**Background**

Listeners with large record collections want a manual record turntable at the upper end of the hi-fi range: a wooden-cased deck complete with tonearm and cartridge. They play long players and singles, change cartridges often, and set the deck up themselves. We expect to sell 3,000 a year.

**Goals**

- Play at 33⅓ and 45 rpm, adjustable by at least ±3%. The user can check either speed by eye to 0.5%.
- Platter inertia, without mat, of at least 100 kg·cm².
- Play from radius 146 mm to 50 mm. Between 146 and 60 mm the cartridge stays within 2.5° of the groove's tangent.
- Stylus force adjustable from 10 to 25 mN, read off a scale.
- Sideways compensation for groove drag adjustable from 1 to 4 mN.
- Raise the stylus at least 5 mm above a 2 mm record without touching the arm, with under 5 N at the control, and lower it in 1 to 4 s.
- The parked arm withstands a 10 N sideways pull at the headshell's finger grip.

**Constraints**

- Records and spindle to IEC 60098; singles have a 38.2 mm hole.
- Cartridge: moving magnet, 5 mV, 5.5 g, 17 mm high, two M2.5 threads 12.7 mm apart.
- Headshells change without tools, on the usual straight 8 mm four-contact bayonet.
- A separately ordered dust cover (0.8 kg, centre of mass 170 mm from its hinge) fits two 5 mm rods 277 mm apart, and stays where it is left.
- Shelf space 500 × 500 mm, cover off, leads not counted. Mass at most 8 kg.
- Supply 230 V, 50 Hz; living-room use.
- Works cost at most €300, tooling included.

# The design

## What the record asks of the arm

Three demands shape the deck: steady speed, a cartridge that follows the groove's tangent, and stylus forces of a few millinewtons that the user can set. The only rough load is a hand. A 10 N side pull at the finger grip of the parked arm becomes 10 × 218/128 = 17 N at the rest, as these points lie 218 and 128 mm from the pivot, measured along the headshell.

## Main choices

| Question | Chosen | Rejected, and why |
|---|---|---|
| Drive | Bought direct-drive motor with spindle, bearing and servo | Belt drive needs its own platter bearing, a pulley and a belt that wears |
| Arm shape | S-shaped tube | A straight arm of this length without offset is about 11° off tangent at both ends of the record |
| Arm bearing | Gimbal on ball bearings | A single point lets the arm roll, so it needs balancing sideways too |
| Platter | Die-cast aluminium | Turning from a 310 × 14 mm disc cuts 2.9 kg down to 0.9 kg, a waste of 2 kg on each |
| Plinth | Plywood deck on rails | A solid 440 × 350 × 60 mm block weighs 6 kg alone, and about 9 kg with the rest |

## Getting the cartridge square to the groove

The pivot stands 217.6 mm from the spindle and the stylus 234.7 mm from the pivot, an overhang of 17 mm. Standard headshells are straight, so the tube must supply the offset. It turns 18° one way and 47° back, 29° in all. With the cartridge set 2° round in its slots, its axis lies 23° from the line between pivot and stylus. With the arm level, it would be square to the groove near radii 65 and 120 mm. In play, 1.9° nose down, it is square near 60 and 124 mm, and at worst about 2° out, at 146 mm.

A post on the arm base stops the stylus at radius 37 mm, inside a single's last groove.

The tilt axis is square to the headshell, not to the tube, so the stylus stays upright on a warped record. A miniature bearing sits at each end of this axis. A larger one below and another miniature above carry the swing. A pivot screw enters the upper one from a yoke, which stands midway in the sector that neither end of the arm sweeps.

## A platter that shows its own speed

A 4 mm web gives 85 kg·cm² (½ × 0.76 kg × 149.5²), short of the target. A rim of 0.14 kg at 149 mm adds 31, which makes 116. The platter wedges on a 1:10 taper on the rotor, and a pin drives it.

A lamp flashes 100 times a second, timed by the mains. At 33⅓ rpm, 180 marks pass in step with it. A second row of 133 stands still at 45.1 rpm, 0.25% high. The marks are raised, and cast with the rim.

The transformer is in the mains plug, which keeps its field and mains voltage away from a 5 mV pickup.

## Millinewtons set by hand

The counterweight and its scale ring, 106 g together, ride a 6 mm helix. One turn changes the stylus force by 0.106 × 9.81 × 6 × cos 29°/219 mm = 25 mN. The scale ring has ten ticks, five of them long, so a long tick is 5 mN. Squeezed O-rings hold both settings.

For groove drag, a pin on the gimbal pushes a small weighted lever. With a friction coefficient of 0.3, the inward pull at 20 mN is about 0.3 × 20 × tan 23° = 2.5 mN.

## Lowering without a shake

The cue knob moves a slide under the deck. Its ramp rises 1.6 mm over 10.5 mm and lifts a plunger with a curved bar, which lifts the tube. The ramp ends in a flat, so the arm stays up. When the knob goes back, a spring lowers the plunger and silicone fluid in two grooves slows it. During play the bar stands about 0.7 mm clear of the tube.

The bar's end must also pass the bias lever's finger, which limits its arc to 49°. That leaves 1.4 mm.

## Materials and processes at 3,000 a year

| Pieces | Material | Process, and what it asks |
|---|---|---|
| Deck, rails, bottom | Plywood; walnut veneer outside, bottom painted | Sawing, routing, drilling; stock thicknesses, rebates |
| Front panel | 6063-T6 | Sawn flat bar, milled, anodised |
| Platter, headshell | A380 | Die casting; draft, even walls; platter's taper, top and rim cut true |
| Arm base, yoke, gimbal frame, bias weight | Zinc | Die casting; bearing seats and joints machined |
| Counterweight, stub, pivot screws | Free-cutting steel | Turning |
| Arm shaft, lock ring, plunger, bias hub | Brass | Turning |
| Pivot block, adapter peg | 6061-T6 | Turning |
| Arm tube | 6063-T6 | Bending; straight ends |
| Finger lift; hinge leaves | 5052; S355 | Laser cutting, bending |
| Hinge arms | Stainless steel 304 | Bending |
| Cue spring; bias lever's finger | Stainless steel 304; 301 | Coiled; cut from wire |
| Buttons, knobs, lamp turret, adapter, scale ring, lift bar, cue plate | ABS | Injection moulding; thin walls, draft |
| Latch, cue slide | Acetal | Injection moulding |
| Arm rest | Glass-filled nylon | Injection moulding; includes the latch's spring finger |
| Mat, feet | Natural rubber | Compression moulding |

Bought: motor, switches, potentiometer, lamp, transformer, bearings, headshell connector, cartridge, O-rings, leads and fasteners. The circuit board is etched and assembled to our layout.

## Order of assembly

1. Glue the rails to the deck, screw on the hinges, glue in the lamp turret, adapter peg and cue plate, and bolt down the motor.
2. Build the tonearm on the bench. Two dowels locate the yoke on the arm base, and their lower ends locate the base on the deck.
3. Screw down arm and rest. Slide the latch over the bare tube before the headshell goes on.
4. Fit cue slide, board, front panel, buttons and pitch knob.
5. Close the bottom, lay on platter and mat, and trim both speeds through two holes underneath.

## Check against the brief

| Target | Verdict |
|---|---|
| Speed visible to 0.5% | Mark counts met: 0.25% at 45 rpm, exact at 33⅓; the marks' contrast is to be tested |
| Speed range ±3% | To be tested; estimated at least ±4% |
| Inertia 100 kg·cm² | Met: about 116 |
| Radius 146 to 50 mm | Met: swings from about 200 mm at the rest to the stop at 37 mm |
| Within 2.5° of tangent | Met: about 2° |
| Stylus force 10 to 25 mN | To be tested; estimated 0 to 32 mN |
| Groove-drag compensation 1 to 4 mN | To be tested for the lever's friction; estimated 0.4 to 5.3 mN in the outer groove, a fifth less in the innermost |
| Lift 5 mm | Met: about 7 mm |
| Cue force under 5 N, lowering 1 to 4 s | To be tested; estimated 1 to 2 N and 2 s |
| 10 N pull when parked | To be tested at the glued connector and the rest's screws; finger strip about 50 MPa, latch 33, tube 20 and rest's post 14, all well below yield |
| Record, cartridge and headshell fits | Met: 7.15 mm spindle, 38 mm adapter for the 38.2 mm hole, 12.7 mm screw spacing, 8 mm bayonet locked by hand |
| Cover stays put | To be tested: needs 0.8 × 9.81 × 0.17 = 1.3 N·m; hinges set for about 1 N·m each. Rod fit met: 5 mm thick, 277 mm apart |
| 500 × 500 mm | Met: 443 × 430 mm, hinge arms leaned fully back |
| 8 kg | Met: about 6 kg |
| 230 V, 50 Hz, living room | Met: 230 V plug transformer, 5 VA for a 3 W load; only 16 V enters the deck |
| €300 | Not costed; the cast platter and bought motor serve it, but parts, labour and each deck's share of the tooling must be priced before release |

The bias weight is 14 mm long along its axle and weighs 18.9 g. One of 8 mm would weigh 11.0 g and reach only 3.1 mN in the outer groove, 0.9 short of the target. The longer one gives about 3.1 × 18.9/11.0 = 5.3 mN there, and 0.8 × 5.3 = 4.2 mN even in the innermost groove. The lever's friction has to be tested.

Other trade-offs: the arm has no height adjustment and plays 1.9° nose down, so a cartridge of another height changes that angle. The cue knob has no detent. The speed marks are painted with the rim, not cut bright, which costs contrast. Whether they can be read in a lit room is open; if not, their faces must be printed white or cut bright.

design.py (build123d, millimetres) builds the pieces and their assembly, and ends with product, the parts list, where each made piece names the folder of its shop programs. Its other words: bodies: what moves as one, the first standing still; joins: how the copies of a body hold; joints: a tree, each at 0 in the pose drawn; after: joints that move first; holds_by: the pair that keeps a setting, or hand, or load; loose: taken away before the rest moves; stops: copies that meet at the end of a range; followers: pushed along until they touch; springs: their two ends; cables: drawn only; order: each copy with the way it comes from, and how far; show: about six seconds of the product at work; comes_out: pulls right out; in_place: wound, tied or threaded where it sits; limbs: a latch, tab or flap that bends as part of its piece; yearly: how many are made in a year; spec: the ratings, loads, sizes and flows of such a product; lead: screwed in along its way. Part 1 of 2:

FILE: design.py
"""Direct-drive record turntable with a gimballed S-shaped tonearm."""
from math import acos, asin, atan2, cos, degrees, radians, sin, tan

from build123d import *


CUT = Mode.SUBTRACT
DRAFT = 1.5
EDGE_BREAK = 0.4


def polar(r, angle):
    return r * cos(radians(angle)), r * sin(radians(angle))


def apart(r1, r2, distance):
    """The angle between two points, at radii r1 and r2, that lie so far apart."""
    return degrees(acos((r1 ** 2 + r2 ** 2 - distance ** 2) / (2 * r1 * r2)))


# Plinth. Heights of what stands on the deck are measured from its top.
WIDTH, DEPTH = 440, 350
TOP, FOOT_H, FOOT_D = 72, 12, 32
PLY, LIP, BOTTOM_T, RAIL_REBATE = 18, 6, 6, 9
RAIL_Z = FOOT_H + BOTTOM_T
RAIL_H, RAIL_X, RAIL_Y = TOP - LIP - RAIL_Z, (WIDTH - PLY) / 2, (DEPTH - PLY) / 2
FEET = [(x, y) for x in (-180, 180) for y in (-135, 135)]
SIDE_SCREWS, BACK_SCREWS = (-150, 0, 140), (-70, 70)
BOTTOM_SCREWS = [(x, y) for x in (-RAIL_X, RAIL_X) for y in SIDE_SCREWS] + [(x, RAIL_Y) for x in BACK_SCREWS]
PILOT, PILOT_DEEP, CLEAR, CLEAR_M3, CLEAR_M4, SINK, WASHER_T = 2.1, 14, 3.2, 3.4, 4.5, 6.2, 0.5
WELL_D, WELL_DEEP = 8, 9  # the screws of arm base and rest are sunk in the deck
PANEL_W, PANEL_H, PANEL_T, PANEL_PROUD = 443, 60, 4, 1
DECK_SCREWS, RAIL_SCREW_Z = (-120, -40, 40, 120), 30
PANEL_SCREWS = [(x, TOP - PLY / 2) for x in DECK_SCREWS] + [(x, RAIL_SCREW_Z) for x in (-RAIL_X, RAIL_X)]
HINGE_X, HINGE_DROP, HINGE_D, HINGE_BEND, HINGE_LEAN = 138.5, 13.5, 5, 8, 25
HINGE_LEG, HINGE_ARM, HINGE_RANGE, CROSS_PIN_D = 43, 55, (-HINGE_LEAN, 35), 2
LEAF_X, LEAF_W, LEAF_T = 111.5, 33, 1.5
LEAF_H, LEAF_CURL, LEAF_FLAT, LEAF_TAIL = 22, 225, 1.5, 7
LEAF_HOLES, CLAMP_HOLES, CLAMP_RELIEF = [(-11, -15.5), (11, -15.5)], [(-8, -8.5), (8, -8.5)], (3.4, 4)  # the clamp screws' tips locate the leaf in the rail
TAIL_Y = (HINGE_D / 2 + 2 * LEAF_T) * cos(radians(LEAF_CURL - 180)) - LEAF_FLAT * sin(radians(LEAF_CURL - 180)) - LEAF_T  # the tail's outer face
PIN_HALF = degrees(asin(CROSS_PIN_D / HINGE_D))
LEAF_SLOT_W, LEAF_SLOT = CROSS_PIN_D + 0.4, (90 - PIN_HALF, 90 + HINGE_LEAN + HINGE_RANGE[1] + PIN_HALF)  # degrees round the knuckle
LEAF_SCREWS, CLAMP_SCREWS = ([(side * LEAF_X + x, TOP - HINGE_DROP + z) for side in (-1, 1) for x, z in holes] for holes in (LEAF_HOLES, CLAMP_HOLES))
LEAD_X, LEAD_D = (92, 118), 5
LEAD_Z, GROMMET_D, GRIP_Y = 29, 10, DEPTH / 2 - PLY - 3
TAG_AT, TAG_SCREWS = (160, 122), (-18, 18)

# Controls
PITCH_X, KNOB_D, KNOB_L, KNOB_Y = -157.5, 22, 20, -180
BUTTON_X = [-72.5 + 30 * k for k in range(4)] + [153.5]  # 33, 45, strobe, stop, power
BUTTON_D, BUTTON_L, BUTTON_Y, STROKE = 7.2, 26, -176, 5
BUTTON_IN = (0, 0, 0, STROKE, STROKE)
SWITCH_Y, STEM, STEM_IN, POT_SHAFT, POT_FLAT = -168, 3.3, 8, 6, 1.5
POT_LEGS, POT_LEG_HOLE = [(-5, 2.5), (5, 2.5)], 2.2
BOARD_X, BOARD_Y, BOARD_T, SPACER_D, SPACER_H = (-172, 172), (-170, -112), 1.6, 6, 3
BOARD_Z = TOP - PLY - SPACER_H
CONTROL_H, CONTROL_HOLE = 6.5, 8.5  # axis of switches and potentiometer over the board
CONTROL_Z = BOARD_Z - BOARD_T - CONTROL_H
SOCKET_PLAY, CRUSH = 0.2, 0.1  # sockets of buttons and knobs, and how far each of their ribs is crushed
BOARD_SCREWS = [(x, -163) for x in (-140, -57.5, 2.5, 138)] + [(x, -118) for x in (-140, -66, 20, 106, 160)]
SUPPLY_AT, MOTOR_PLUG_AT, TERMINAL_PITCH = (92, -119), (-50, -119), 5
TRIMMERS, ACCESS_D = [(-80, -134), (-56, -134)], 10  # both speeds are set through the bottom
TURRET_AT, TURRET_D, TURRET_H, TURRET_FLANGE, TURRET_HOLE = (-157.5, -127), 19.5, 22, 24, 18
WINDOW_WAY, WINDOW_W, WINDOW_H = 50, 11, 13
PEG_AT, PEG_D, PEG_H, PEG_HOLE, PEG_DEEP = (-178.5, 140), 7, 14, 6, 12
ADAPTER_D, ADAPTER_H, RECORD_HOLE = 38, 10, 7.3  # IEC 60098 centre holes of singles and long players

# Platter
SPINDLE_AT, SPINDLE_D, SPINDLE_H = (-50, 0), 7.15, 32  # IEC 60098 spindle
MOTOR_HOLE, MOTOR_BOLTS = 92, [polar(54, a) for a in (90, 210, 330)]
HUB_Z, HUB_D, HUB_BORE, HUB_TAPER, DRIVE_R, DRIVE_HOLE, WEB = 5, 21, 12, 1 / 10, 18, 4.2, 4
PLATTER_Z, PLATTER_R, SKIRT_Z, SKIRT_R, SKIRT_SLOPE, RIM, RIM_BAND = 17, 149.5, 4, 153.5, 0.27, 5.5, 2
MARK_D, MARK_ROWS = 2.6, [(133, SKIRT_R - 0.5, SKIRT_Z, 6.5), (180, SKIRT_R - 2.3, 7, 11.5)]  # count, radius, foot and top: 45 and 33 rpm at 100 flashes a second
STOCK = 0.5  # on the castings' machined faces
MAT_R, MAT_T, RIB_H, RIB_PITCH = 148.7, 2.6, 0.6, 2.75
RIB_BANDS = [(55.2, 11), (104, 7), (134, 5)]  # first radius, count

# Arm bearing. Its x runs along the tilt axis, which is square to the headshell.
PIVOT_AT, AXIS_Z, HEAD_WAY, SWING = (144, 98.5), 44, -32, 44
BASE_OUTLINE = [(-30.5, -6.5, 1.5), (-24, -9, 6), (-8, -30, 3), (-1, -26, 3), (1, -19.5, 2), (9, -17.5, 4), (29, -3, 2), (29, 8, 2), (6, 20, 10), (-14, 16, 10), (-30.5, 2, 3)]
BASE_T, TOWER_D, TOWER_H, TOWER_CORE = 4, 18.5, 24, 12.3
STOP_R, STOP_WAY, STOP_H = 14.5, -79.2, 29  # stops the stylus at radius 37, inside a single's last groove (IEC 60098)
BASE_SCREWS, BASE_SCREW_DEEP, BASE_TAP = [(-13, -13), (17, -6.5), (2, 14.5)], 8, 7.25
BIG_BEARING, SMALL_BEARING, SEAT_RELIEF = (6, 13, 5), (3, 7, 3), 5.6  # 686 and 683: bore, outside, width
PRESS, SLIP = 0.005, 0.02  # outer rings are pressed in; inner rings slip on, so no force passes the balls
BIG_SEAT, SMALL_SEAT = BIG_BEARING[1] - PRESS, SMALL_BEARING[1] - PRESS
YOKE_WAY, YOKE_R, YOKE_T, YOKE_WALL, YOKE_TOP, YOKE_BOSS, YOKE_BOSS_H, YOKE_RECESS = 6, 30, 6, 5.5, 66.5, 12, 7.5, 9
YOKE_FLANGE_W, YOKE_FLANGE_T = 11, 2.5
YOKE_Z, YOKE_FOOT, YOKE_TOE = BASE_T + 0.5, (8, 6.5), -11  # the milled joint, and the foot's width and height
YOKE_SCREW, YOKE_SINK, YOKE_DOWELS, DOWEL_D, DOWEL_DEEP = -20.5, 9.1, (-27.5, -13.5), 2, 8
DOWEL_L, DOWEL_Z, DOWEL_HOLE = 12, -3.5, 2.3  # below the base, the same dowels locate the arm on the deck
FRAME_W, FRAME_T, FRAME_TOP, FRAME_LOW, FRAME_WALL, WINDOW_TOP = 39, 12, 14.5, -18, 5, 8.5
BLOCK_D, BLOCK_L, SHAFT_SPIGOT, SHAFT_DOWN, WIRE_HOLE = 16, 22, 5, 12, 3
PIVOT_D, PIVOT_PITCH, PIVOT_L, PIVOT_TIP = 4, 0.5, (FRAME_W - BLOCK_L) / 2, 2.8
SLOT_W, SLOT_DEEP = 1, 0.8  # as wide as the smallest end mill
LOCK_D, LOCK_H = 8, 2.5

# Arm. Stub, weight and ring are measured back from the pivot, collar and plug back from the headshell.
TUBE_D, TUBE_WALL, TUBE_BACK, TUBE_SEAT = 9, 1, 12.6, 9.1
TUBE_RUNS, TUBE_BENDS = (36, 40, 30.5), [(18, 100), (-47, 60)]  # straights; angle and radius
OFFSET = -sum(angle for angle, r in TUBE_BENDS)
TUBE_REAM, TUBE_REAM_DEEP, TUBE_MOUTH = 7.2, 11, 7.8
SPIGOT_D, KEY_W, KEY_L = TUBE_REAM - 0.1, 1, 3  # the notch in the tube's end keys the socket
STUB_D, STUB_END = 10, 64
STUB_BORE, STUB_BORE_END = 5, 32  # lightens it, so the weight is set for 20 mN as it stands
BARREL_D, BARREL_Z, STUB_COLLAR, INDEX_Z, INDEX_DEEP = 12, (23, 41.5), 13.6, (14.5, 22), 0.3
STUB_LEAD, HELIX_W, HELIX_ROOT, RIDER_D, RIDER_Z = 6, 1.6, 10.2, 1.5, 29.2  # one turn is 25 mN at the stylus
WEIGHT_D, WEIGHT_Z = 32, (33, 51)
NOSE_D, NOSE_Z, WEIGHT_BORE, WEIGHT_SEAT = 19.1, 27.5, 11, 45
NOSE_GLAND, BORE_GLAND = (17.3, 30.5, 32.5), (12.4, 46, 48)  # O-ring grooves: diameter, from, to
RING_Z, RING_D, TICKS, ZERO_TICK = (16.7, 33), (14.6, 26), 10, 7
COLLAR_D, COLLAR_NECK, COLLAR_Z, FLUTES, FLUTE_D, FLUTE_DEEP = 13.5, 12, (2.2, 5, 15), 12, 2.5, 0.3
SOCKET_D, COLLAR_LEAD, BAYONET_D, BAYONET_Z = 10, 4, 1.2, 7.2
PLUG_D, PLUG_SPIGOT = 8, 6  # four-contact bayonet headshell plug
PLUG_DEEP, PLUG_BOSS, PLUG_SCREW = 6, 9, 2.5
SHELL_W, SHELL_L, SHELL_TOP, SHELL_T, SHELL_WALL, SHELL_H = 21, 54, 5.5, 2, 1.7, (11, 5)
HALF_INCH, SCREW_Y, VENT_D, VENT_PITCH = 12.7, -36.6, 2.8, 6  # half-inch cartridge mount
VENTS = [(k * HALF_INCH / 2, -3.8 - row * VENT_PITCH) for k in (-1, 0, 1) for row in range(4)]
VENTS += [(0, -29.6), (0, -41.6), (-HALF_INCH / 2, -49.6), (HALF_INCH / 2, -49.6)]
CARTRIDGE_SCREWS = [(k * HALF_INCH / 2, SCREW_Y) for k in (-1, 1)]
CARTRIDGE_H, STYLUS_Y = 17, SCREW_Y - 9.5
TWIST = -2
FINGER_T, FINGER_W, FINGER_Y, FINGER_ROOT, FINGER_HALF = 1.2, 4, -45.5, 12, 8.3
FINGER_BENDS = [(35, FINGER_T, 4), (-55, 11, 1.5), (50, FINGER_T, 2.5)]  # angle, inside radius, straight after it
FINGER_PLATE = [(-FINGER_HALF, SCREW_Y + 3, 1), (FINGER_HALF, SCREW_Y + 3, 1), (FINGER_HALF, FINGER_Y + FINGER_W / 2, 0.5), (FINGER_ROOT, FINGER_Y + FINGER_W / 2),
                (FINGER_ROOT, FINGER_Y - FINGER_W / 2), (2, FINGER_Y - FINGER_W / 2, 1), (2, SCREW_Y - 3, 1), (-FINGER_HALF, SCREW_Y - 3, 1)]
FINGER_NOTCHES = [(k * HALF_INCH, SCREW_Y) for k in (-1, 1)]  # open to the edge, round the cartridge screws
CARTRIDGE_Z = SHELL_TOP - SHELL_T - FINGER_T

# Bias. The hub's lengths run along the tilt axis.
BIAS_PIN_D, BIAS_PIN_AT, WIRE_D, WIRE_L, WIRE_X = 1.5, (15, 3, -9.7), 0.8, 36, 22.6
BIAS_Y, BIAS_Z, BIAS_POST_X = BIAS_PIN_AT[1] - (BIAS_PIN_D + WIRE_D) / 2, 16, 16.8
BIAS_HUB_D, BIAS_X, BIAS_AXLE_X, BIAS_AXLE_L = 6, (19.45, 24, 39.9), 15, 26
BIAS_BORE, BIAS_FLATS, WIRE_DEEP, BIAS_GROOVE = BIAS_PIN_D + 0.05, 4, 1.6, (3.2, 38.5, 39.15)  # the groove takes a DIN 6799 clip
BIAS_L, BIAS_W, BIAS_EDGE = 18.5, 14, 4.5
BIAS_H, BIAS_SET = 14, 5.5
BIAS_WAY = degrees(atan2(BIAS_L / 2 - BIAS_EDGE, BIAS_H / 2 - BIAS_EDGE))  # the slot points at the weight's middle

# Cueing and rest
BAR_R, BAR_W, BAR_T, BAR_WAY, BAR_DEEP = 26.3, 7.8, 2.5, -99, 14.5
BAR_ARC = 49  # its tip keeps out of the bias finger's way, with the play of both
LIFT_AT, GUIDE_AT = polar(BAR_R, BAR_WAY), polar(BAR_R, BAR_WAY + 11.6)
LIFT_D, LIFT_H, LIFT_DROP, DOME_D = 15.4, 15, 1.6, 8
PLUNGER_D, PLUNGER_STEM, PLUNGER_TOP, PLUNGER_CLIP = 5, 4, 34, -14.5
DOME_Z, PLUNGER_PITCH, BAR_TAP, BAR_DRILL = LIFT_H + LIFT_DROP + 0.6, 0.7, 10.3, 11.5
PLUNGER_GROOVE, PLUNGER_GROOVES = 4, [(PLUNGER_CLIP - 0.05, PLUNGER_CLIP + 0.7), (4, 5.5), (9, 10.5)]
GUIDE_D, GUIDE_Z, PASSAGE, CENTRE_DEEP = 2, 8, 12, 1.3
SPRING_D, SPRING_WIRE, SPRING_FREE, SPRING_L = 7, 0.5, 20, -PLUNGER_CLIP - 0.7
CUE_AT, CUE_END, CUE_TRAVEL, CUE_SLOT, CUE_KNOB_D, CUE_KNOB_Z = (156.5, -36), 38.7, 17, 7, 8.6, (5, 13)
SLIDE_T, SLIDE_W, SLIDE_STEM, CUE_RIB = 2.7, 14, (3.5, 5), 2
SLIDE_Z = -PLY - SPACER_H
WITNESS_AT, WITNESS_D = (142.5, -52.5), 3
REST_T, REST_WALL, LATCH_T, LATCH_AT, LATCH_OPEN, LATCH_PILOT = 6, 2.5, 3, (8.5, AXIS_Z - 2), 70, 1.8
REST_ROOM, REST_FLARE, REST_LIP = 3, 3.5, 10  # room over the tube, and the fork's lead-ins
REST_SCREWS, LATCH_BOSS, LATCH_PLAY = (0, 11), 4.4, 0.2
LATCH_TUBE, LATCH_LEAD = (-LATCH_AT[0], AXIS_Z - LATCH_AT[1]), 0.6  # the hook's lead-in for the tube, on its side toward the rest
LOBE_R, LOBE_W, STUD_R, STUD_D = 4.6, 2.6, 5.6, 2.4  # the latch's lobe, and the stud that stops it
CLICK_WAY, CLICK_L, CLICK_T, CLICK_D, CLICK_RISE = -45, 13, 1.3, 2.4, 1  # the spring finger that the lobe passes
CLICK_R = LOBE_R + LOBE_W / 2 + CLICK_D / 2 - CLICK_RISE
LOBE_GAP = apart(LOBE_R, CLICK_R, (LOBE_W + CLICK_D) / 2)


def tube_path():
    with BuildLine() as path:
        last = Line((0, TUBE_BACK), (0, -TUBE_RUNS[0]))
        for (angle, radius), run in zip(TUBE_BENDS, TUBE_RUNS[1:]):
            last = JernArc(last @ 1, last % 1, radius, angle)
            last = Line(last @ 1, last @ 1 + (last % 1) * run)
    return path.wire()


# Places
DECK = Pos(0, 0, TOP)
SPINDLE = DECK * Pos(SPINDLE_AT)
BASE = DECK * Pos(PIVOT_AT) * Rot(Z=HEAD_WAY)
GIMBAL = BASE * Pos(Z=AXIS_Z)
ARM = GIMBAL * Rot(Z=OFFSET)
SHELL = ARM * Pos(tube_path() @ 1) * Rot(Z=-OFFSET) * Pos(Y=-COLLAR_Z[2])
MOUNT = SHELL * Pos(Y=SCREW_Y) * Rot(Z=TWIST) * Pos(Y=-SCREW_Y)
REST = SHELL * Pos(0, COLLAR_Z[2] + TUBE_RUNS[2] - 0.5, -AXIS_Z)
LIFT = BASE * Pos(LIFT_AT)
BIAS = BASE * Pos(0, BIAS_Y, BIAS_Z)
CUE = DECK * Pos(CUE_AT)
BACK, FORTH, RIGHT, LEFT, DOWN = Rot(X=-90), Rot(X=90), Rot(Y=90), Rot(Y=-90), Rot(X=180)  # where a piece's z points
TUBE_ENDS = [Pos(Y=TUBE_BACK) * FORTH, Pos(tube_path() @ 1) * Rot(Z=-OFFSET) * BACK]


def plan(place):
    return place.position.X, place.position.Y


RAMP_X, RAMP_Y = plan(CUE.inverse() * LIFT)
SLIDE_GUIDES, THRUST_D, THRUST_T = [(0, 29), (RAMP_X - 14.5, RAMP_Y)], 30, 1.5  # the rear guide's washer reaches under the plunger
GUIDE_SCREWS = [plan(CUE * Pos(p)) for p in SLIDE_GUIDES]
SUNK_SCREWS = [plan(BASE * Pos(p)) for p in BASE_SCREWS] + [plan(REST * Pos(X=x)) for x in REST_SCREWS]
DECK_PILOTS = BOARD_SCREWS + GUIDE_SCREWS + [(TAG_AT[0] + x, TAG_AT[1]) for x in TAG_SCREWS]
DECK_HOLES = {WITNESS_D: [WITNESS_AT], CLEAR: SUNK_SCREWS, CLEAR_M4: [plan(SPINDLE * Pos(p)) for p in MOTOR_BOLTS], PEG_HOLE: [PEG_AT],
              DOWEL_HOLE: [plan(BASE * Pos(polar(x, YOKE_WAY))) for x in YOKE_DOWELS], PASSAGE: [PIVOT_AT, plan(LIFT)], TURRET_HOLE: [TURRET_AT], MOTOR_HOLE: [SPINDLE_AT]}


def outline(points):
    """A face through (x, y) corners; a third number rounds that corner."""
    with BuildSketch() as sketch:
        Polygon(*[p[:2] for p in points], align=None)
        for x, y, r in (p for p in points if len(p) == 3):
            fillet(sketch.vertices().sort_by_distance((x, y))[0], r)
    face = sketch.face()
    return face if face.normal_at().Z > 0 else -face


def spin(points, mode=Mode.ADD):
    """Revolves an outline of (radius, z) about Z."""
    revolve(Plane.XZ * outline(points), Axis.Z, mode=mode)


def rod(d, z0, z1, draft=0, mode=Mode.ADD):
    """A round feature, d across at z0, that narrows by its draft."""
    h, start = abs(z1 - z0), Plane((0, 0, z0), x_dir=(1, 0, 0), z_dir=(0, 0, z1 - z0))
    add(Solid.make_cone(d / 2, d / 2 - h * tan(radians(draft)), h, start) if draft else Solid.make_cylinder(d / 2, h, start), mode=mode)


def hole(d, z0, z1, draft=0):
    rod(d, z0, z1, draft, CUT)


def groove(d, z0, z1):
    spin([(d / 2, z0), (d, z0), (d, z1), (d / 2, z1)], CUT)


def helical_groove(inside, outside, width, lead, starts):
    """Cuts one right-hand turn between two diameters, from +x, at each height in starts."""
    r = (inside + outside) / 4
    section = Plane.XZ * Pos(r, 0) * Face.make_rect((outside - inside) / 2, width)
    turn = Solid.sweep(section, Edge.make_helix(lead, lead, r), is_frenet=True)
    for z in starts:
        add(Pos(Z=z) * turn, mode=CUT)


def block(x, y, z, mode=Mode.ADD):
    """A box between two values on each axis."""
    add(Solid.make_box(x[1] - x[0], y[1] - y[0], z[1] - z[0], Plane((x[0], y[0], z[0]))), mode=mode)


def about(size, middle=0):
    return middle - size / 2, middle + size / 2


def countersink(d, head, depth):
    """A screw hole down from z = 0."""
    hole(d, 0, -depth)
    hole(head, 0, (d - head) / 2, 45)


def crush_ribs(places, z0, z1):
    """Ribs with a lead-in at z0; each place lies on the stem that they grip, its x pointing outward."""
    with Locations([place * Pos(X=0.5 - CRUSH) for place in places]):
        rod(1, z0 + 1, z1)
        rod(1, z0 + 1, z0, 20)


def socket(w, h, depth):
    """Grips a rectangular stem."""
    block(about(w + SOCKET_PLAY), about(h + SOCKET_PLAY), (0, depth), CUT)
    crush_ribs([Rot(Z=90 * k) * Pos(X=size / 2) for k, size in enumerate((w, h, w, h))], 0, depth)


# Plinth
def make_deck():
    with BuildPart() as deck:
        block(about(WIDTH), about(DEPTH), (-LIP, 0))
        block(about(WIDTH - 2 * PLY), (-DEPTH / 2, DEPTH / 2 - PLY), (-PLY, -LIP))
        for d, places in DECK_HOLES.items():
            with Locations(places):
                hole(d, -PLY, 0)
        with Locations(SUNK_SCREWS):
            hole(WELL_D, -PLY, WELL_DEEP - PLY)
        with Locations(DECK_PILOTS):
            hole(PILOT, -PLY, PILOT_DEEP - PLY)
        with Locations([Pos(x, -DEPTH / 2, -PLY / 2) * BACK for x in DECK_SCREWS]):
            hole(PILOT, 0, PLY)
        with BuildSketch(Pos(CUE_AT[0], CUE_AT[1] + CUE_TRAVEL / 2)):
            SlotCenterToCenter(CUE_TRAVEL + 2, CUE_SLOT, rotation=90)
        extrude(amount=-PLY, mode=CUT)
    return deck.part


def make_side_rail():
    with BuildPart() as rail:
        block(about(PLY), (-DEPTH / 2, DEPTH / 2 - PLY + RAIL_REBATE), (0, RAIL_H))
        with Locations([(0, y) for y in SIDE_SCREWS], Pos(0, -DEPTH / 2, RAIL_SCREW_Z - RAIL_Z) * BACK):
            hole(PILOT, 0, PLY)
    return rail.part

def make_back_rail():
    with BuildPart() as rail:
        block(about(WIDTH), about(PLY), (0, RAIL_H))
        with Locations((-RAIL_X, -PLY / 2), (RAIL_X, -PLY / 2)):
            block(about(PLY), (0, RAIL_REBATE), (0, RAIL_H), CUT)
        with Locations([(x, 0) for x in BACK_SCREWS], [Pos(x, PLY / 2, z - RAIL_Z) * FORTH for x, z in LEAF_SCREWS]):
            hole(PILOT, 0, PLY)
        with Locations([Pos(x, PLY / 2, LEAD_Z - RAIL_Z) * FORTH for x in LEAD_X]):
            hole(GROMMET_D, 0, PLY)
        with Locations([Pos(x, PLY / 2, z - RAIL_Z) * FORTH for x, z in CLAMP_SCREWS]):
            hole(CLAMP_RELIEF[0], 0, CLAMP_RELIEF[1])
    return rail.part


def make_bottom():
    """Lies with its outside, z = 0, down."""
    with BuildPart() as bottom:
        block(about(WIDTH), about(DEPTH), (0, BOTTOM_T))
        with Locations([Pos(p) * DOWN for p in BOTTOM_SCREWS]):
            countersink(CLEAR, SINK, BOTTOM_T)
        with Locations(FEET):
            hole(CLEAR_M4, 0, BOTTOM_T)
        with Locations(TRIMMERS):
            hole(ACCESS_D, 0, BOTTOM_T)
    return bottom.part


def make_foot():
    r = FOOT_D / 2
    with BuildPart() as foot:
        spin([(CLEAR_M4 / 2, 0), (r, 0), (r - 2, -FOOT_H, 2), (8.5, -FOOT_H, 1), (8, -5, 1), (CLEAR_M4 / 2, -5)])
    return foot.part


def make_front_panel():
    """Its y is the height above the floor."""
    with BuildPart() as panel:
        block(about(PANEL_W), (TOP + PANEL_PROUD - PANEL_H, TOP + PANEL_PROUD), (-PANEL_T, 0))
        chamfer(panel.faces().filter_by(Plane.XY).edges(), EDGE_BREAK)
        with Locations([(x, CONTROL_Z) for x in [PITCH_X, *BUTTON_X]]):
            hole(CONTROL_HOLE, 0, -PANEL_T)
        with Locations(PANEL_SCREWS):
            countersink(CLEAR, SINK, PANEL_T)
    return panel.part


def make_hinge_leaf():
    """Two screws draw its tail in and clamp the greased arm, for about 1 Nm; its slot stops the arm's pin."""
    r = (HINGE_D + LEAF_T) / 2
    with BuildPart() as leaf:
        with BuildLine(Plane.YZ):
            last = Line((-r, -LEAF_H), (-r, 0))
            for radius, angle, run in ((r, -LEAF_CURL, LEAF_FLAT), (1.5 * LEAF_T, LEAF_CURL - 180, LEAF_TAIL)):
                last = JernArc(last @ 1, last % 1, radius, angle)
                last = Line(last @ 1, last @ 1 + (last % 1) * run)
        with BuildSketch(Pos(0, -r, -LEAF_H)):
            Rectangle(LEAF_W, LEAF_T)
        sweep()
        with BuildSketch(Rot(X=-LEAF_SLOT[0])), Locations((0, -r)):
            Rectangle(LEAF_SLOT_W, 2 * LEAF_T)
        revolve(axis=-Axis.X, revolution_arc=LEAF_SLOT[1] - LEAF_SLOT[0], mode=CUT)
        with Locations([Pos(x, -r, z) * BACK for x, z in LEAF_HOLES]):
            hole(CLEAR, *about(LEAF_T))
        with Locations([Pos(x, -r, z) * BACK for x, z in CLAMP_HOLES]):
            hole(3, *about(LEAF_T))
            hole(CLEAR_M3, LEAF_T, HINGE_D)
    return leaf.part


def make_hinge_arm():
    with BuildPart() as arm:
        with BuildLine():
            FilletPolyline((-HINGE_LEG, 0, 0), (0, 0, 0), (0, 0, HINGE_ARM), radius=HINGE_BEND)
        with BuildSketch(Plane.YZ.offset(-HINGE_LEG)):
            Circle(HINGE_D / 2)
        sweep()
        chamfer(arm.faces().filter_by(GeomType.PLANE).edges(), 0.4)
        with Locations((LEAF_X - HINGE_X, 0)):
            hole(CROSS_PIN_D, -HINGE_D, HINGE_D)
    return arm.part


# Controls
def make_board():
    """Hangs under the deck with its parts down, so its y is reversed."""
    with BuildPart() as board:
        block(BOARD_X, (-BOARD_Y[1], -BOARD_Y[0]), (0, BOARD_T))
        with Locations([(x, -y) for x, y in BOARD_SCREWS]):
            hole(CLEAR, 0, BOARD_T)
        with Locations([(PITCH_X + x, -SWITCH_Y - y) for x, y in POT_LEGS]):
            hole(POT_LEG_HOLE, 0, BOARD_T)
    return board.part


def make_button():
    with BuildPart() as button:
        rod(BUTTON_D, 0, BUTTON_L, 0.5)
        fillet(button.edges().sort_by(Axis.Z)[-1], 0.8)
        socket(STEM, STEM, STEM_IN)
        hole(3, STEM_IN, BUTTON_L - 2, 0.6)
    return button.part


def make_pitch_knob():
    wall = 2
    with BuildPart() as knob:
        rod(KNOB_D, 0, KNOB_L, 1)
        fillet(knob.edges().sort_by(Axis.Z)[-1], 1)
        hole(KNOB_D - 2 * wall, 0, KNOB_L - wall, 1)
        rod(POT_SHAFT + 3.4, KNOB_L - wall, 8, 1)
        with BuildSketch(Plane.XY.offset(KNOB_L - wall)):
            Circle((POT_SHAFT + SOCKET_PLAY) / 2)
            split(bisect_by=Plane.YZ.offset(POT_FLAT + SOCKET_PLAY / 2), keep=Keep.BOTTOM)
        extrude(amount=-10.5, taper=-0.6, mode=CUT)
        crush_ribs([Pos(X=POT_FLAT), *[Rot(Z=a) * Pos(X=POT_SHAFT / 2) for a in (120, 240)]], 8, KNOB_L - wall)
    return knob.part


def make_turret():
    """Its window looks along x, at the platter's marks."""
    r, spigot = TURRET_D / 2, TURRET_HOLE / 2 - 0.05
    with BuildPart() as turret:
        rod(TURRET_D, 0, TURRET_H, 1)
        fillet(turret.edges().sort_by(Axis.Z)[-1], 2)
        rod(TURRET_FLANGE, 0, 1.5)
        rod(2 * spigot, 0, -3)
        chamfer(turret.edges().sort_by(Axis.Z)[0], EDGE_BREAK)
        hole(2 * r - 4, -3, TURRET_H - 2, 1)
        block((0, TURRET_FLANGE), about(WINDOW_W), (0, WINDOW_H), CUT)
    return turret.part


def make_peg():
    r, s = PEG_D / 2, PEG_HOLE / 2 - 0.03
    with BuildPart() as peg:
        spin([(0, -PEG_DEEP), (s - 0.5, -PEG_DEEP), (s, 0.5 - PEG_DEEP), (s, 0), (r, 0), (r, PEG_H, 3), (0, PEG_H)])
    return peg.part


def make_adapter():
    r, bore, h = ADAPTER_D / 2, RECORD_HOLE / 2, ADAPTER_H
    with BuildPart() as adapter:
        spin([(bore + 0.1, 0), (bore + 1.9, 0), (bore + 2.1, h - 3), (7.5, h - 3), (8.5, h - 2), (r - 2.2, h - 2, 0.6), (r - 2, 0), (r, 0),
              (r - 0.2, h, 1.2), (7, h, 1), (6, h - 1, 1), (bore, h - 1)])
    return adapter.part


# Platter
def taper_r(z):
    return (HUB_BORE + HUB_TAPER * (PLATTER_Z - z)) / 2


def make_platter(machined=True):
    """It wedges on the rotor's taper. Taper, top and rim are cut true; it is then balanced by drilling under the rim."""
    under, stock, band = PLATTER_Z - WEB, STOCK * (not machined), PLATTER_Z - RIM_BAND
    low, high, skirt = SKIRT_Z - stock, PLATTER_Z + stock, lambda z: SKIRT_R - SKIRT_SLOPE * (z - SKIRT_Z)
    with BuildPart() as platter:
        rim = [(skirt(band), band), (PLATTER_R, band), (PLATTER_R, high - EDGE_BREAK), (PLATTER_R - EDGE_BREAK, high)] if machined else [(skirt(high), high)]
        spin([(taper_r(HUB_Z) - stock, HUB_Z), (HUB_D / 2, HUB_Z), (HUB_D / 2 + 1, under, 3), (PLATTER_R - RIM + 1, under, 2), (skirt(low) - RIM, low),
              (skirt(low), low), *rim, (taper_r(high) - stock, high)])
        for count, r, foot, top in MARK_ROWS:
            with PolarLocations(r, count):
                rod(MARK_D, foot - stock, top, 2)
        if machined:
            with Locations((DRIVE_R, 0)):
                hole(DRIVE_HOLE, HUB_Z, PLATTER_Z)
    return platter.part


def make_mat():
    with BuildPart() as mat:
        with BuildSketch(Plane.XZ):
            with BuildLine():
                Polyline((MAT_R, MAT_T), (MAT_R, 0), (RECORD_HOLE / 2, 0), (RECORD_HOLE / 2, MAT_T))
                r = RECORD_HOLE / 2
                for first, count in RIB_BANDS:
                    Line((r, MAT_T), (first, MAT_T))
                    for k in range(count):
                        r = first + (k + 1) * RIB_PITCH
                        SagittaArc((r - RIB_PITCH, MAT_T), (r, MAT_T), RIB_H)
                Line((r, MAT_T), (MAT_R, MAT_T))
            make_face()
        revolve(axis=Axis.Z)
    return mat.part


# Arm bearing
def make_arm_base(machined=True):
    with BuildPart() as base:
        extrude(Pos(Z=BASE_T) * outline(BASE_OUTLINE), -BASE_T, taper=-DRAFT)
        rod(TOWER_D, 0, TOWER_H, 1)
        with Locations(LIFT_AT):
            rod(LIFT_D, 0, LIFT_H, 1)
            hole(PLUNGER_D - 0.4, 0, LIFT_H, DRAFT)
        with Locations(polar(STOP_R, STOP_WAY)):
            rod(5.5, BASE_T, STOP_H, 1)
        with BuildSketch(Rot(Z=STOP_WAY) * Pos(STOP_R - 3.5, 0, TOWER_H - 1)):  # ties the stop to the tower
            Rectangle(7, 3.2)
        extrude(amount=BASE_T + 1 - TOWER_H, taper=-1)
        with BuildSketch(Pos(BIAS_POST_X, BIAS_Y, BASE_T)):
            RectangleRounded(5.3, 7, 2)
        extrude(amount=BIAS_Z + 4 - BASE_T, taper=1)
        with Locations(BASE_SCREWS):
            rod(6.4, BASE_T, BASE_SCREW_DEEP + 1.5, DRAFT)
            hole(2.3, 0, BASE_SCREW_DEEP, 1)
        hole(TOWER_CORE, 0, TOWER_H, DRAFT)
        floor = base.faces().filter_by(Plane.XY).filter_by_position(Axis.Z, BASE_T, BASE_T)[0]
        fillet([edge for wire in floor.inner_wires() for edge in wire.edges()], 0.5)
        with BuildSketch(Rot(Z=YOKE_WAY) * Pos(YOKE_SCREW, 0, BASE_T)):  # the yoke's seat
            RectangleRounded(YOKE_R + YOKE_TOE - 0.5, YOKE_FOOT[0], 2)
        extrude(amount=YOKE_Z - BASE_T + STOCK * (not machined))
        if machined:
            hole(BIG_SEAT, TOWER_H, TOWER_H - BIG_BEARING[2])
            with Locations(BASE_SCREWS):
                hole(2.5, 0, BASE_SCREW_DEEP)
                hole(3, 0, BASE_TAP)
            with Locations(LIFT_AT):
                hole(PLUNGER_D, 0, LIFT_H)
            with Locations(GUIDE_AT):
                hole(GUIDE_D - 0.02, 0, LIFT_H)
            with Locations(Rot(Z=YOKE_WAY) * Pos(X=YOKE_SCREW) * DOWN):
                countersink(CLEAR_M4, YOKE_SINK, YOKE_Z)
            with Locations([polar(x, YOKE_WAY) for x in YOKE_DOWELS]):
                hole(DOWEL_D - 0.02, 0, YOKE_Z)
            with Locations(Pos(BIAS_POST_X, BIAS_Y, BIAS_Z) * RIGHT):
                hole(BIAS_PIN_D - 0.02, -3, 3)
    return base.part


def make_yoke(machined=True):
    """A rib on a flange. Its milled foot and two dowels put the top pivot over the swing bearing."""
    top, inner, sole, instep = YOKE_TOP - 0.5, YOKE_WALL - YOKE_R, YOKE_Z - STOCK, YOKE_Z + YOKE_FOOT[1]
    r, low, under, t = YOKE_BOSS / 2, YOKE_TOP - YOKE_BOSS_H, top - YOKE_WALL, YOKE_FLANGE_T
    with BuildPart() as yoke:
        rib = outline([(inner - 1, sole + 1), (inner - 1, under + 1, 5), (0, under + 1), (0, top), (-YOKE_R, top, 9.5), (-YOKE_R, sole + 1)])
        extrude(Plane.XZ * rib, YOKE_T / 2, both=True)
        flange = outline([(inner, sole + 1), (inner, under, 4), (0, under), (0, under + t), (inner - t, under + t, 4 + t), (inner - t, sole + 1)])
        extrude(Plane.XZ * flange, YOKE_FLANGE_W / 2, both=True, taper=DRAFT)
        fillet([e for e in yoke.edges() if abs(abs(e.center().Y) - YOKE_T / 2) < 0.01 and e.length > YOKE_T], 0.5)
        foot = outline([(YOKE_TOE, sole), (YOKE_TOE, instep, 1.5), (-YOKE_R - 0.2, instep), (-YOKE_R - 0.2, sole)])
        extrude(Plane.XZ * foot, YOKE_FOOT[0] / 2, both=True, taper=1)
        spin([(0, low), (PIVOT_D / 2, low), (r, low + 0.3), (r, YOKE_TOP - 0.1), (YOKE_RECESS / 2, YOKE_TOP), (0, YOKE_TOP)])
        hole(YOKE_RECESS, YOKE_TOP, YOKE_TOP - LOCK_H, 3)
        hole(PIVOT_D - 1, YOKE_TOP - LOCK_H, low + 0.8, 2)
        if machined:
            hole(3 * YOKE_R, sole, YOKE_Z)
            hole(PIVOT_D, AXIS_Z, YOKE_TOP)
            with Locations((YOKE_SCREW, 0)):
                hole(4, sole, instep + 1)
            with Locations([(x, 0) for x in YOKE_DOWELS]):
                hole(DOWEL_D + 0.01, sole, YOKE_Z + DOWEL_DEEP)
    return yoke.part


def make_gimbal_frame(machined=True):
    x, inner, sill = FRAME_W / 2, FRAME_W / 2 - FRAME_WALL, FRAME_LOW + FRAME_WALL
    with BuildPart() as frame:
        outside = outline([(-x, FRAME_LOW, 5), (x, FRAME_LOW, 5), (x, FRAME_TOP, 5), (-x, FRAME_TOP, 5)])
        window = outline([(-inner, sill, 1), (inner, sill, 1), (inner, WINDOW_TOP, 1), (-inner, WINDOW_TOP, 1)])
        extrude(Plane.XZ * outside, FRAME_T / 2, both=True, taper=1)
        extrude(Plane.XZ * window, FRAME_T / 2, both=True, taper=-DRAFT, mode=CUT)
        if machined:
            hole(SMALL_SEAT, FRAME_TOP, FRAME_TOP - SMALL_BEARING[2])
            hole(SEAT_RELIEF, FRAME_TOP, 0)
            hole(SHAFT_SPIGOT, 0, FRAME_LOW)
            with Locations(RIGHT):
                hole(PIVOT_D, -x, x)
            with Locations(Pos(0, *BIAS_PIN_AT[1:]) * RIGHT):
                hole(BIAS_PIN_D - 0.02, 0, x)
    return frame.part


def make_arm_shaft():
    """Hollow for the wires; its collar stands on the bearing's inner ring."""
    bore, r, s, collar = WIRE_HOLE / 2, (BIG_BEARING[0] - SLIP) / 2, SHAFT_SPIGOT / 2 + 0.015, AXIS_Z + FRAME_LOW - TOWER_H
    top = collar + FRAME_WALL
    with BuildPart() as shaft:
        spin([(bore, -SHAFT_DOWN), (r - 0.3, -SHAFT_DOWN), (r, 0.6 - SHAFT_DOWN), (r, 0), (r + 1, 0), (r + 1, collar), (s, collar), (s, top - 0.6),
              (s - 0.3, top), (bore, top)])
    return shaft.part


def make_pivot_screw(slotted=True):
    """Its tip slips into a bearing, and its shoulder is set against the inner ring."""
    r, tip = PIVOT_D / 2, (SMALL_BEARING[0] - SLIP) / 2
    with BuildPart() as screw:
        spin([(0, -PIVOT_TIP), (tip - 0.3, -PIVOT_TIP), (tip, 0.5 - PIVOT_TIP), (tip, 0), (r, 0), (r, PIVOT_L), (0, PIVOT_L)])
        if slotted:
            block(about(PIVOT_D), about(SLOT_W), (PIVOT_L - SLOT_DEEP, PIVOT_L), CUT)
    return screw.part


def make_lock_ring(slotted=True):
    r = LOCK_D / 2
    with BuildPart() as ring:
        spin([(PIVOT_D / 2, 0), (r, 0), (r, LOCK_H - 0.4), (r - 0.4, LOCK_H), (PIVOT_D / 2, LOCK_H)])
        if slotted:
            block(about(LOCK_D), about(SLOT_W), (LOCK_H - SLOT_DEEP, LOCK_H), CUT)
    return ring.part


def make_pivot_block(drilled=True):
    """A barrel on the tilt axis, z; the tube crosses it at the headshell's offset angle."""
    r, z, seat, floor = BLOCK_D / 2, BLOCK_L / 2, SMALL_SEAT / 2, BLOCK_L / 2 - SMALL_BEARING[2]
    half = [(SEAT_RELIEF / 2, floor), (seat, floor), (seat, z), (r - 0.5, z), (r, z - 0.5)]
    with BuildPart() as barrel:
        spin(half + [(x, -h) for x, h in reversed(half)])
        if drilled:
            with Locations(Rot(X=-OFFSET) * BACK):
                hole(TUBE_SEAT, -BLOCK_L, BLOCK_L)
            with Locations(RIGHT):
                hole(WIRE_HOLE, -r, r)  # the wires leave below; above, a pin locates the tube
    return barrel.part


# Arm
def make_arm_tube():
    with BuildPart() as tube:
        with BuildSketch(Plane.XZ.offset(-TUBE_BACK)):
            Circle(TUBE_D / 2)
            Circle(TUBE_D / 2 - TUBE_WALL, mode=CUT)
        sweep(path=tube_path())
        hole(WIRE_HOLE, -TUBE_D, TUBE_D)
        with Locations(TUBE_ENDS):
            hole(TUBE_REAM, 0, TUBE_REAM_DEEP)
            hole(TUBE_MOUTH, 0, (TUBE_MOUTH - TUBE_REAM) / 2, 45)
        with BuildSketch(TUBE_ENDS[1] * FORTH):
            SlotOverall(2 * KEY_L, KEY_W, rotation=90)
        extrude(amount=TUBE_D, mode=CUT)
    return tube.part


def make_stub(grooved=True):
    """The weight's pin rides in the helix; the scale is read against the line on top of the neck."""
    r, t, s, bore, (start, end) = STUB_D / 2, BARREL_D / 2 - 0.025, SPIGOT_D / 2, STUB_BORE / 2, BARREL_Z
    with BuildPart() as stub:
        spin([(0, STUB_BORE_END), (bore, STUB_BORE_END - 0.6 * bore), (bore, 2.5), (s - 0.5, 2.5), (s, 3), (s, TUBE_BACK), (t + 0.8, TUBE_BACK), (t + 0.8, STUB_COLLAR),
              (r, STUB_COLLAR), (r, start), (t, start), (t, end - 1), (r, end), (r, STUB_END, 1.5), (0, STUB_END)])
        if grooved:
            helical_groove(HELIX_ROOT, BARREL_D + 1, HELIX_W, STUB_LEAD, [RIDER_Z + k * STUB_LEAD for k in range(-2, 3)])
            with BuildSketch(Plane.XZ.offset(r - INDEX_DEEP)), Locations((0, sum(INDEX_Z) / 2)):
                SlotCenterToCenter(INDEX_Z[1] - INDEX_Z[0], SLOT_W, rotation=90)
            extrude(amount=1, mode=CUT)
    return stub.part

def make_counterweight(drilled=True):
    r, n, (front, rear) = WEIGHT_D / 2, NOSE_D / 2, WEIGHT_Z
    with BuildPart() as weight:
        spin([(0, NOSE_Z), (n - 0.4, NOSE_Z), (n, NOSE_Z + 0.8), (n, front), (r, front, 1), (r, rear, 1), (0, rear)])
        groove(*NOSE_GLAND)
        hole(WEIGHT_BORE, NOSE_Z, rear)
        hole(BARREL_D, NOSE_Z, WEIGHT_SEAT)
        hole(*BORE_GLAND)
        if drilled:
            with Locations(Pos(Z=RIDER_Z) * RIGHT):
                hole(RIDER_D - 0.02, 0, n)
    return weight.part


def make_scale_ring():
    """Clicks over the greased O-ring on the weight's nose. The longest tick is zero; from one long tick to the next is 5 mN at the stylus."""
    (small, large), (r0, r1), seat, bore = RING_Z, (d / 2 for d in RING_D), NOSE_D / 2 + 0.1, BARREL_D / 2 + 0.2
    slant, gland = Pos(r0, 0, small) * Rot(Y=degrees(atan2(r1 - r0, large - small))), sum(NOSE_GLAND[1:]) / 2
    with BuildPart() as ring:
        spin([(bore, small), (r0, small), (r1, large), (seat + 0.06, large), (seat + 0.03, gland + 1), (seat + 0.25, gland), (seat + 0.03, gland - 1),
              (seat, NOSE_Z), (bore, small + 1.5)])
        for k in range(TICKS):
            with Locations(Rot(Z=90 + k * 360 / TICKS) * slant * Rot(Z=45)):
                block(about(0.7), about(0.7), (-1, 15 if k == ZERO_TICK else 11 if k % 2 else 7), CUT)
    return ring.part


def make_headshell(drilled=True):
    under = SHELL_TOP - SHELL_T
    with BuildPart() as shell:
        with BuildSketch(Pos(0, -SHELL_L / 2, SHELL_TOP)):
            RectangleRounded(SHELL_W, SHELL_L, 2.5)
        extrude(amount=-SHELL_H[0], taper=1)
        with BuildSketch(Pos(0, -SHELL_L / 2 - 0.25, under)):
            RectangleRounded(SHELL_W - 2 * SHELL_WALL, SHELL_L - 2 * SHELL_WALL - 0.5, 1)
        extrude(amount=-SHELL_H[0], taper=-2.5, mode=CUT)
        low = SHELL_TOP - SHELL_H[0]
        skirt = outline([(-8, low), (-SHELL_L, SHELL_TOP - SHELL_H[1]), (-SHELL_L, low)])
        extrude(Plane.YZ * skirt, SHELL_W, both=True, mode=CUT)
        block((SHELL_W / 4, SHELL_W), about(FINGER_W + 7, FINGER_Y), (low, under), CUT)  # lets the cartridge slide 3 each way
        with BuildSketch(Pos(0, -PLUG_DEEP / 2 - 0.5, low)):  # boss for the plug
            Rectangle(PLUG_BOSS - 0.5, PLUG_DEEP - 1)
        extrude(amount=under - low, taper=-DRAFT)
        with BuildSketch(Plane.XY.offset(under)):
            with Locations(VENTS):
                Circle(VENT_D / 2)
            with Locations([(x, y + 1) for x, y in CARTRIDGE_SCREWS]):
                SlotCenterToCenter(2 * VENT_PITCH, VENT_D, rotation=90)
        extrude(amount=SHELL_T, mode=CUT)
        if drilled:
            with Locations(FORTH):
                hole(PLUG_SPIGOT, 0, PLUG_DEEP + 1)
            with Locations((0, -PLUG_DEEP / 2)):
                hole(PLUG_SCREW, low, 0)
    return shell.part


def make_finger_lift():
    with BuildPart() as lift:
        with BuildSketch():
            add(outline(FINGER_PLATE))
            with Locations(FINGER_NOTCHES):
                SlotCenterToCenter(HALF_INCH, VENT_D, mode=CUT)
        extrude(amount=FINGER_T)
        with BuildLine():
            at, way = Vector(FINGER_ROOT, FINGER_Y, FINGER_T / 2), Vector(1, 0, 0)
            for angle, radius, run in FINGER_BENDS:
                turn = Axis(at + way.rotate(Axis.Y, -90 if angle > 0 else 90) * (radius + FINGER_T / 2), (0, -1, 0))
                middle, end = (Vector(Vertex(at).rotate(turn, angle * k)) for k in (0.5, 1))
                ThreePointArc(at, middle, end)
                way = way.rotate(Axis.Y, -angle)
                at = Line(end, end + way * run) @ 1
        with BuildSketch(Plane.YZ.offset(FINGER_ROOT)), Locations((FINGER_Y, FINGER_T / 2)):
            Rectangle(FINGER_W, FINGER_T)
        sweep()
    return lift.part


# Bias
def make_bias_hub(finished=True):
    """Turns on a thin axle that runs right through the weight; its flats guide the weight's slot."""
    (inner, outer, end), r, tip, flats_end = BIAS_X, BIAS_HUB_D / 2, BIAS_FLATS / 2, BIAS_X[1] + BIAS_W - 0.1
    with BuildPart() as hub:
        spin([(0, inner), (r - 0.3, inner), (r, inner + 0.3), (r, flats_end), (tip, flats_end), (tip, end - 0.2), (tip - 0.2, end), (0, end)])
        groove(*BIAS_GROOVE)
        if finished:
            hole(BIAS_BORE, inner, end)
            with Locations([Rot(Z=BIAS_WAY + side) for side in (0, 180)]):
                block((-r, r), (tip, r), (outer, flats_end), CUT)
            with Locations(Pos(Z=WIRE_X) * LEFT):
                hole(WIRE_D + 0.05, r - WIRE_DEEP, r)
    return hub.part


def make_bias_finger():
    with BuildPart() as finger:
        rod(WIRE_D, 0, WIRE_L)
    return finger.part


def make_bias_weight():
    """A fingertip slides it along the hub's flats, and a spring washer keeps it there. Its ticks, read at the axle, are about 5.3, 3.7, 2 and 0.4 mN at the stylus in the outer groove."""
    with BuildPart() as weight:
        with BuildSketch(Pos(BIAS_H / 2 - BIAS_EDGE, BIAS_L / 2 - BIAS_EDGE)):
            RectangleRounded(BIAS_H, BIAS_L, 1)
        extrude(amount=BIAS_W, taper=1)
        with BuildSketch(Rot(Z=BIAS_WAY) * Pos(X=BIAS_SET / 2)):
            SlotCenterToCenter(BIAS_SET, BIAS_HUB_D + 0.1)
            Rectangle(BIAS_L, BIAS_FLATS + 0.1, mode=Mode.INTERSECT)
        extrude(amount=BIAS_W, taper=-1, mode=CUT)
        with Locations([(-BIAS_EDGE, polar(BIAS_SET * k / 3, BIAS_WAY)[1]) for k in range(4)]):
            block((0, 0.6), about(0.7), (BIAS_W - 3, BIAS_W), CUT)
    return weight.part


# Cueing and rest
def make_plunger():
    """Turned by its dome, it screws the lift bar 1 mm up or down."""
    r, foot, dome, stem = PLUNGER_D / 2 - 0.025, SLIDE_Z + SLIDE_T, DOME_Z, PLUNGER_STEM / 2
    with BuildPart() as plunger:
        spin([(0, foot + CENTRE_DEEP), (CENTRE_DEEP * tan(radians(30)), foot), (r, foot, 0.6), (r, dome), (DOME_D / 2, dome),
              (DOME_D / 2, dome + 3, 1.8), (stem, dome + 3), (stem, PLUNGER_TOP - 0.5), (stem - 0.3, PLUNGER_TOP), (0, PLUNGER_TOP)])
        for span in PLUNGER_GROOVES:
            groove(PLUNGER_GROOVE, *span)
    return plunger.part


def make_lift_bar(tapped=True):
    """Its top is z = 0; it is screwed on the plunger, and the guide pin keeps it from turning."""
    floor = BAR_DRILL - BAR_DEEP
    with BuildPart() as bar:
        with BuildSketch():
            SlotArc(CenterArc((0, 0), BAR_R, BAR_WAY, BAR_ARC, mode=Mode.PRIVATE), BAR_W)
        extrude(amount=-BAR_T)
        with BuildSketch(Plane.XY.offset(-BAR_T)):
            SlotCenterPoint((Vector(LIFT_AT) + Vector(GUIDE_AT)) / 2, GUIDE_AT, BAR_W - 0.5)
        extrude(amount=BAR_T - BAR_DEEP, taper=1)
        with Locations(LIFT_AT):
            hole(PLUNGER_STEM - PLUNGER_PITCH, -BAR_DEEP, floor, 0 if tapped else 0.6)
            if tapped:
                hole(PLUNGER_STEM, -BAR_DEEP, BAR_TAP - BAR_DEEP)
        with Locations(GUIDE_AT):
            hole(GUIDE_D + 0.7, -BAR_DEEP, floor, 0.6)
    return bar.part


def make_spring():
    with BuildPart() as spring:
        rod(SPRING_D, 0, SPRING_L)
        hole(SPRING_D - 2 * SPRING_WIRE, 0, SPRING_L)
    return spring.part


def make_cue_slide():
    """The plunger stands on the flat behind the ramp until the slide is pushed back."""
    w, end, low, left = SLIDE_W / 2, RAMP_Y + 8, SLIDE_T - LIFT_DROP, SLIDE_GUIDES[1][0]
    with BuildPart() as slide:
        extrude(outline([(-w, -8, 3), (w, -8, 3), (w, 45, 8), (RAMP_X + w, 80, 8), (RAMP_X + w, end, 3), (left - w, end, 3), (left - w, 85, 8), (-w, 37, 8)]), SLIDE_T)
        with BuildSketch(), Locations([(x, y - CUE_TRAVEL / 2) for x, y in SLIDE_GUIDES]):
            SlotOverall(CUE_TRAVEL + SPACER_D + 0.1, SPACER_D + 0.25, rotation=90)
        extrude(amount=SLIDE_T, mode=CUT)
        foot = RAMP_Y - CUE_TRAVEL
        ramp = outline([(RAMP_Y - 3.5, SLIDE_T), (foot + 3, low), (foot - 3.5, low), (foot - 3.5, SLIDE_T)])
        extrude(Plane.YZ.offset(RAMP_X) * ramp, w / 2, both=True, mode=CUT)
        with BuildSketch(Plane.XY.offset(CUE_KNOB_Z[0] - SLIDE_Z)):
            Rectangle(*SLIDE_STEM)
        extrude(amount=SLIDE_T + SLIDE_Z - CUE_KNOB_Z[0], taper=-0.6)
        block(about(SLIDE_STEM[0]), about(SLIDE_STEM[1]), (CUE_KNOB_Z[0] - SLIDE_Z, CUE_KNOB_Z[1] - 2.5 - SLIDE_Z))
    return slide.part


def make_cue_knob():
    h = CUE_KNOB_Z[1] - CUE_KNOB_Z[0]
    with BuildPart() as knob:
        rod(CUE_KNOB_D, 0, h, 1)
        fillet(knob.edges().sort_by(Axis.Z)[-1], 2)
        socket(*SLIDE_STEM, h - 2.5)
    return knob.part


def make_cue_plate():
    """Two ribs beside its slot locate it in the deck's slot."""
    w, h, floor, slot = 6.7, 3.6, 1.4, SLIDE_STEM[0] + 0.8
    with BuildPart() as plate:
        extrude(outline([(-w, -13.5, 2), (w, -13.5, 2), (w, CUE_END, w - 0.2), (-w, CUE_END, w - 0.2)]), h, taper=DRAFT)
        with BuildSketch(Pos(0, 10, floor)):
            SlotOverall(36, 8.2, rotation=90)
        extrude(amount=h, taper=-DRAFT, mode=CUT)
        with BuildSketch(Pos(Y=CUE_TRAVEL / 2)):
            SlotCenterToCenter(CUE_TRAVEL + 2, CUE_SLOT - 0.2, rotation=90)
        extrude(amount=-CUE_RIB, taper=8)
        block(about(slot), (-CUE_SLOT, CUE_TRAVEL + CUE_SLOT), (-CUE_RIB, 0), CUT)
        block(about(slot), (-3.2, CUE_TRAVEL + 3.2), (0, floor), CUT)
    return plate.part


def make_arm_rest():
    """A flared fork that is open toward the platter. Two screws keep it from turning, and its spring finger holds the latch shut or open."""
    r, low, high, face = TUBE_D / 2, AXIS_Z - TUBE_D / 2, AXIS_Z + TUBE_D / 2 + REST_ROOM, REST_T / 2
    pivot, back, roof = Pos(LATCH_AT[0], 0, LATCH_AT[1]) * FORTH, CLICK_R + CLICK_D / 2, high + REST_FLARE + REST_WALL - 0.5
    with BuildPart() as rest:
        fork = outline([(-REST_LIP, low - REST_FLARE - REST_WALL, 1), (-3, low - REST_WALL), (r + REST_WALL, low - REST_WALL, 2), (r + REST_WALL, high + REST_WALL, 5),
                        (-2.5, roof, 1), (-5, roof, 1), (-5, high + REST_FLARE, 1), (r, high, 3), (r, low, 4), (-3.5, low), (-REST_LIP, low - REST_FLARE, 1)])
        extrude(Plane.XZ * fork, face, both=True)
        block(about(8), about(4), (8, low - 1))
        rod(10, 0, 9)
        block(REST_SCREWS, about(REST_WALL), (0, 9))
        with Locations((REST_SCREWS[1], 0)):
            rod(6.5, 0, 9)
        with Locations([(x, 0) for x in REST_SCREWS]):
            hole(2.45, 0, BASE_SCREW_DEEP, 0.5)
        with BuildSketch(pivot * Rot(Z=CLICK_WAY)):
            add(outline([(back, 0), (back - CLICK_T, 0), (back - CLICK_T, -CLICK_L, 1), (back - 3, -CLICK_L), (back - 3, -CLICK_L - 6, 1), (back, -CLICK_L - 6, 1)]))
            with Locations((CLICK_R, 0)):
                Circle(CLICK_D / 2)
        extrude(amount=face + LATCH_T)
        with Locations(pivot):
            rod(6, -face, face)
            rod(LATCH_BOSS, face, face + LATCH_T + LATCH_PLAY)
            hole(LATCH_PILOT, -face, face + LATCH_T + LATCH_PLAY)
            with Locations(polar(STUD_R, CLICK_WAY + LOBE_GAP - LATCH_OPEN - apart(LOBE_R, STUD_R, (LOBE_W + STUD_D) / 2))):
                rod(STUD_D, 0, face + LATCH_T)
    return rest.part


def make_latch():
    """Its pivot lies below the tube's axis, so a pull on the arm draws it shut. About 2.5 N at the tab clicks its lobe past the rest's finger."""
    (far, near), top, wall = about(TUBE_D + 0.6, -LATCH_AT[0]), AXIS_Z + TUBE_D / 2 - LATCH_AT[1], 2.6
    with BuildPart() as latch:
        with BuildSketch():
            add(outline([(far, -0.5, 1), (far, top, 3.5), (near, top, 3.5), (near, 0), (near + wall, 0), (near + wall, top + wall, 5),
                         (far - wall, top + wall, 5.5), (far - wall, -0.5, 1)]))
            Circle(4)
            SlotArc(CenterArc((0, 0), LOBE_R, CLICK_WAY + LOBE_GAP, LATCH_OPEN - 2 * LOBE_GAP, mode=Mode.PRIVATE), LOBE_W)
            SlotCenterPoint((-1.2, 9), (2.5, 10.8), wall)
            Circle((LATCH_BOSS + LATCH_PLAY) / 2, mode=CUT)
        extrude(amount=LATCH_T)
        with Locations(LATCH_TUBE):
            hole(TUBE_D + 2 * LATCH_LEAD, 0, LATCH_LEAD, 45)
    return latch.part
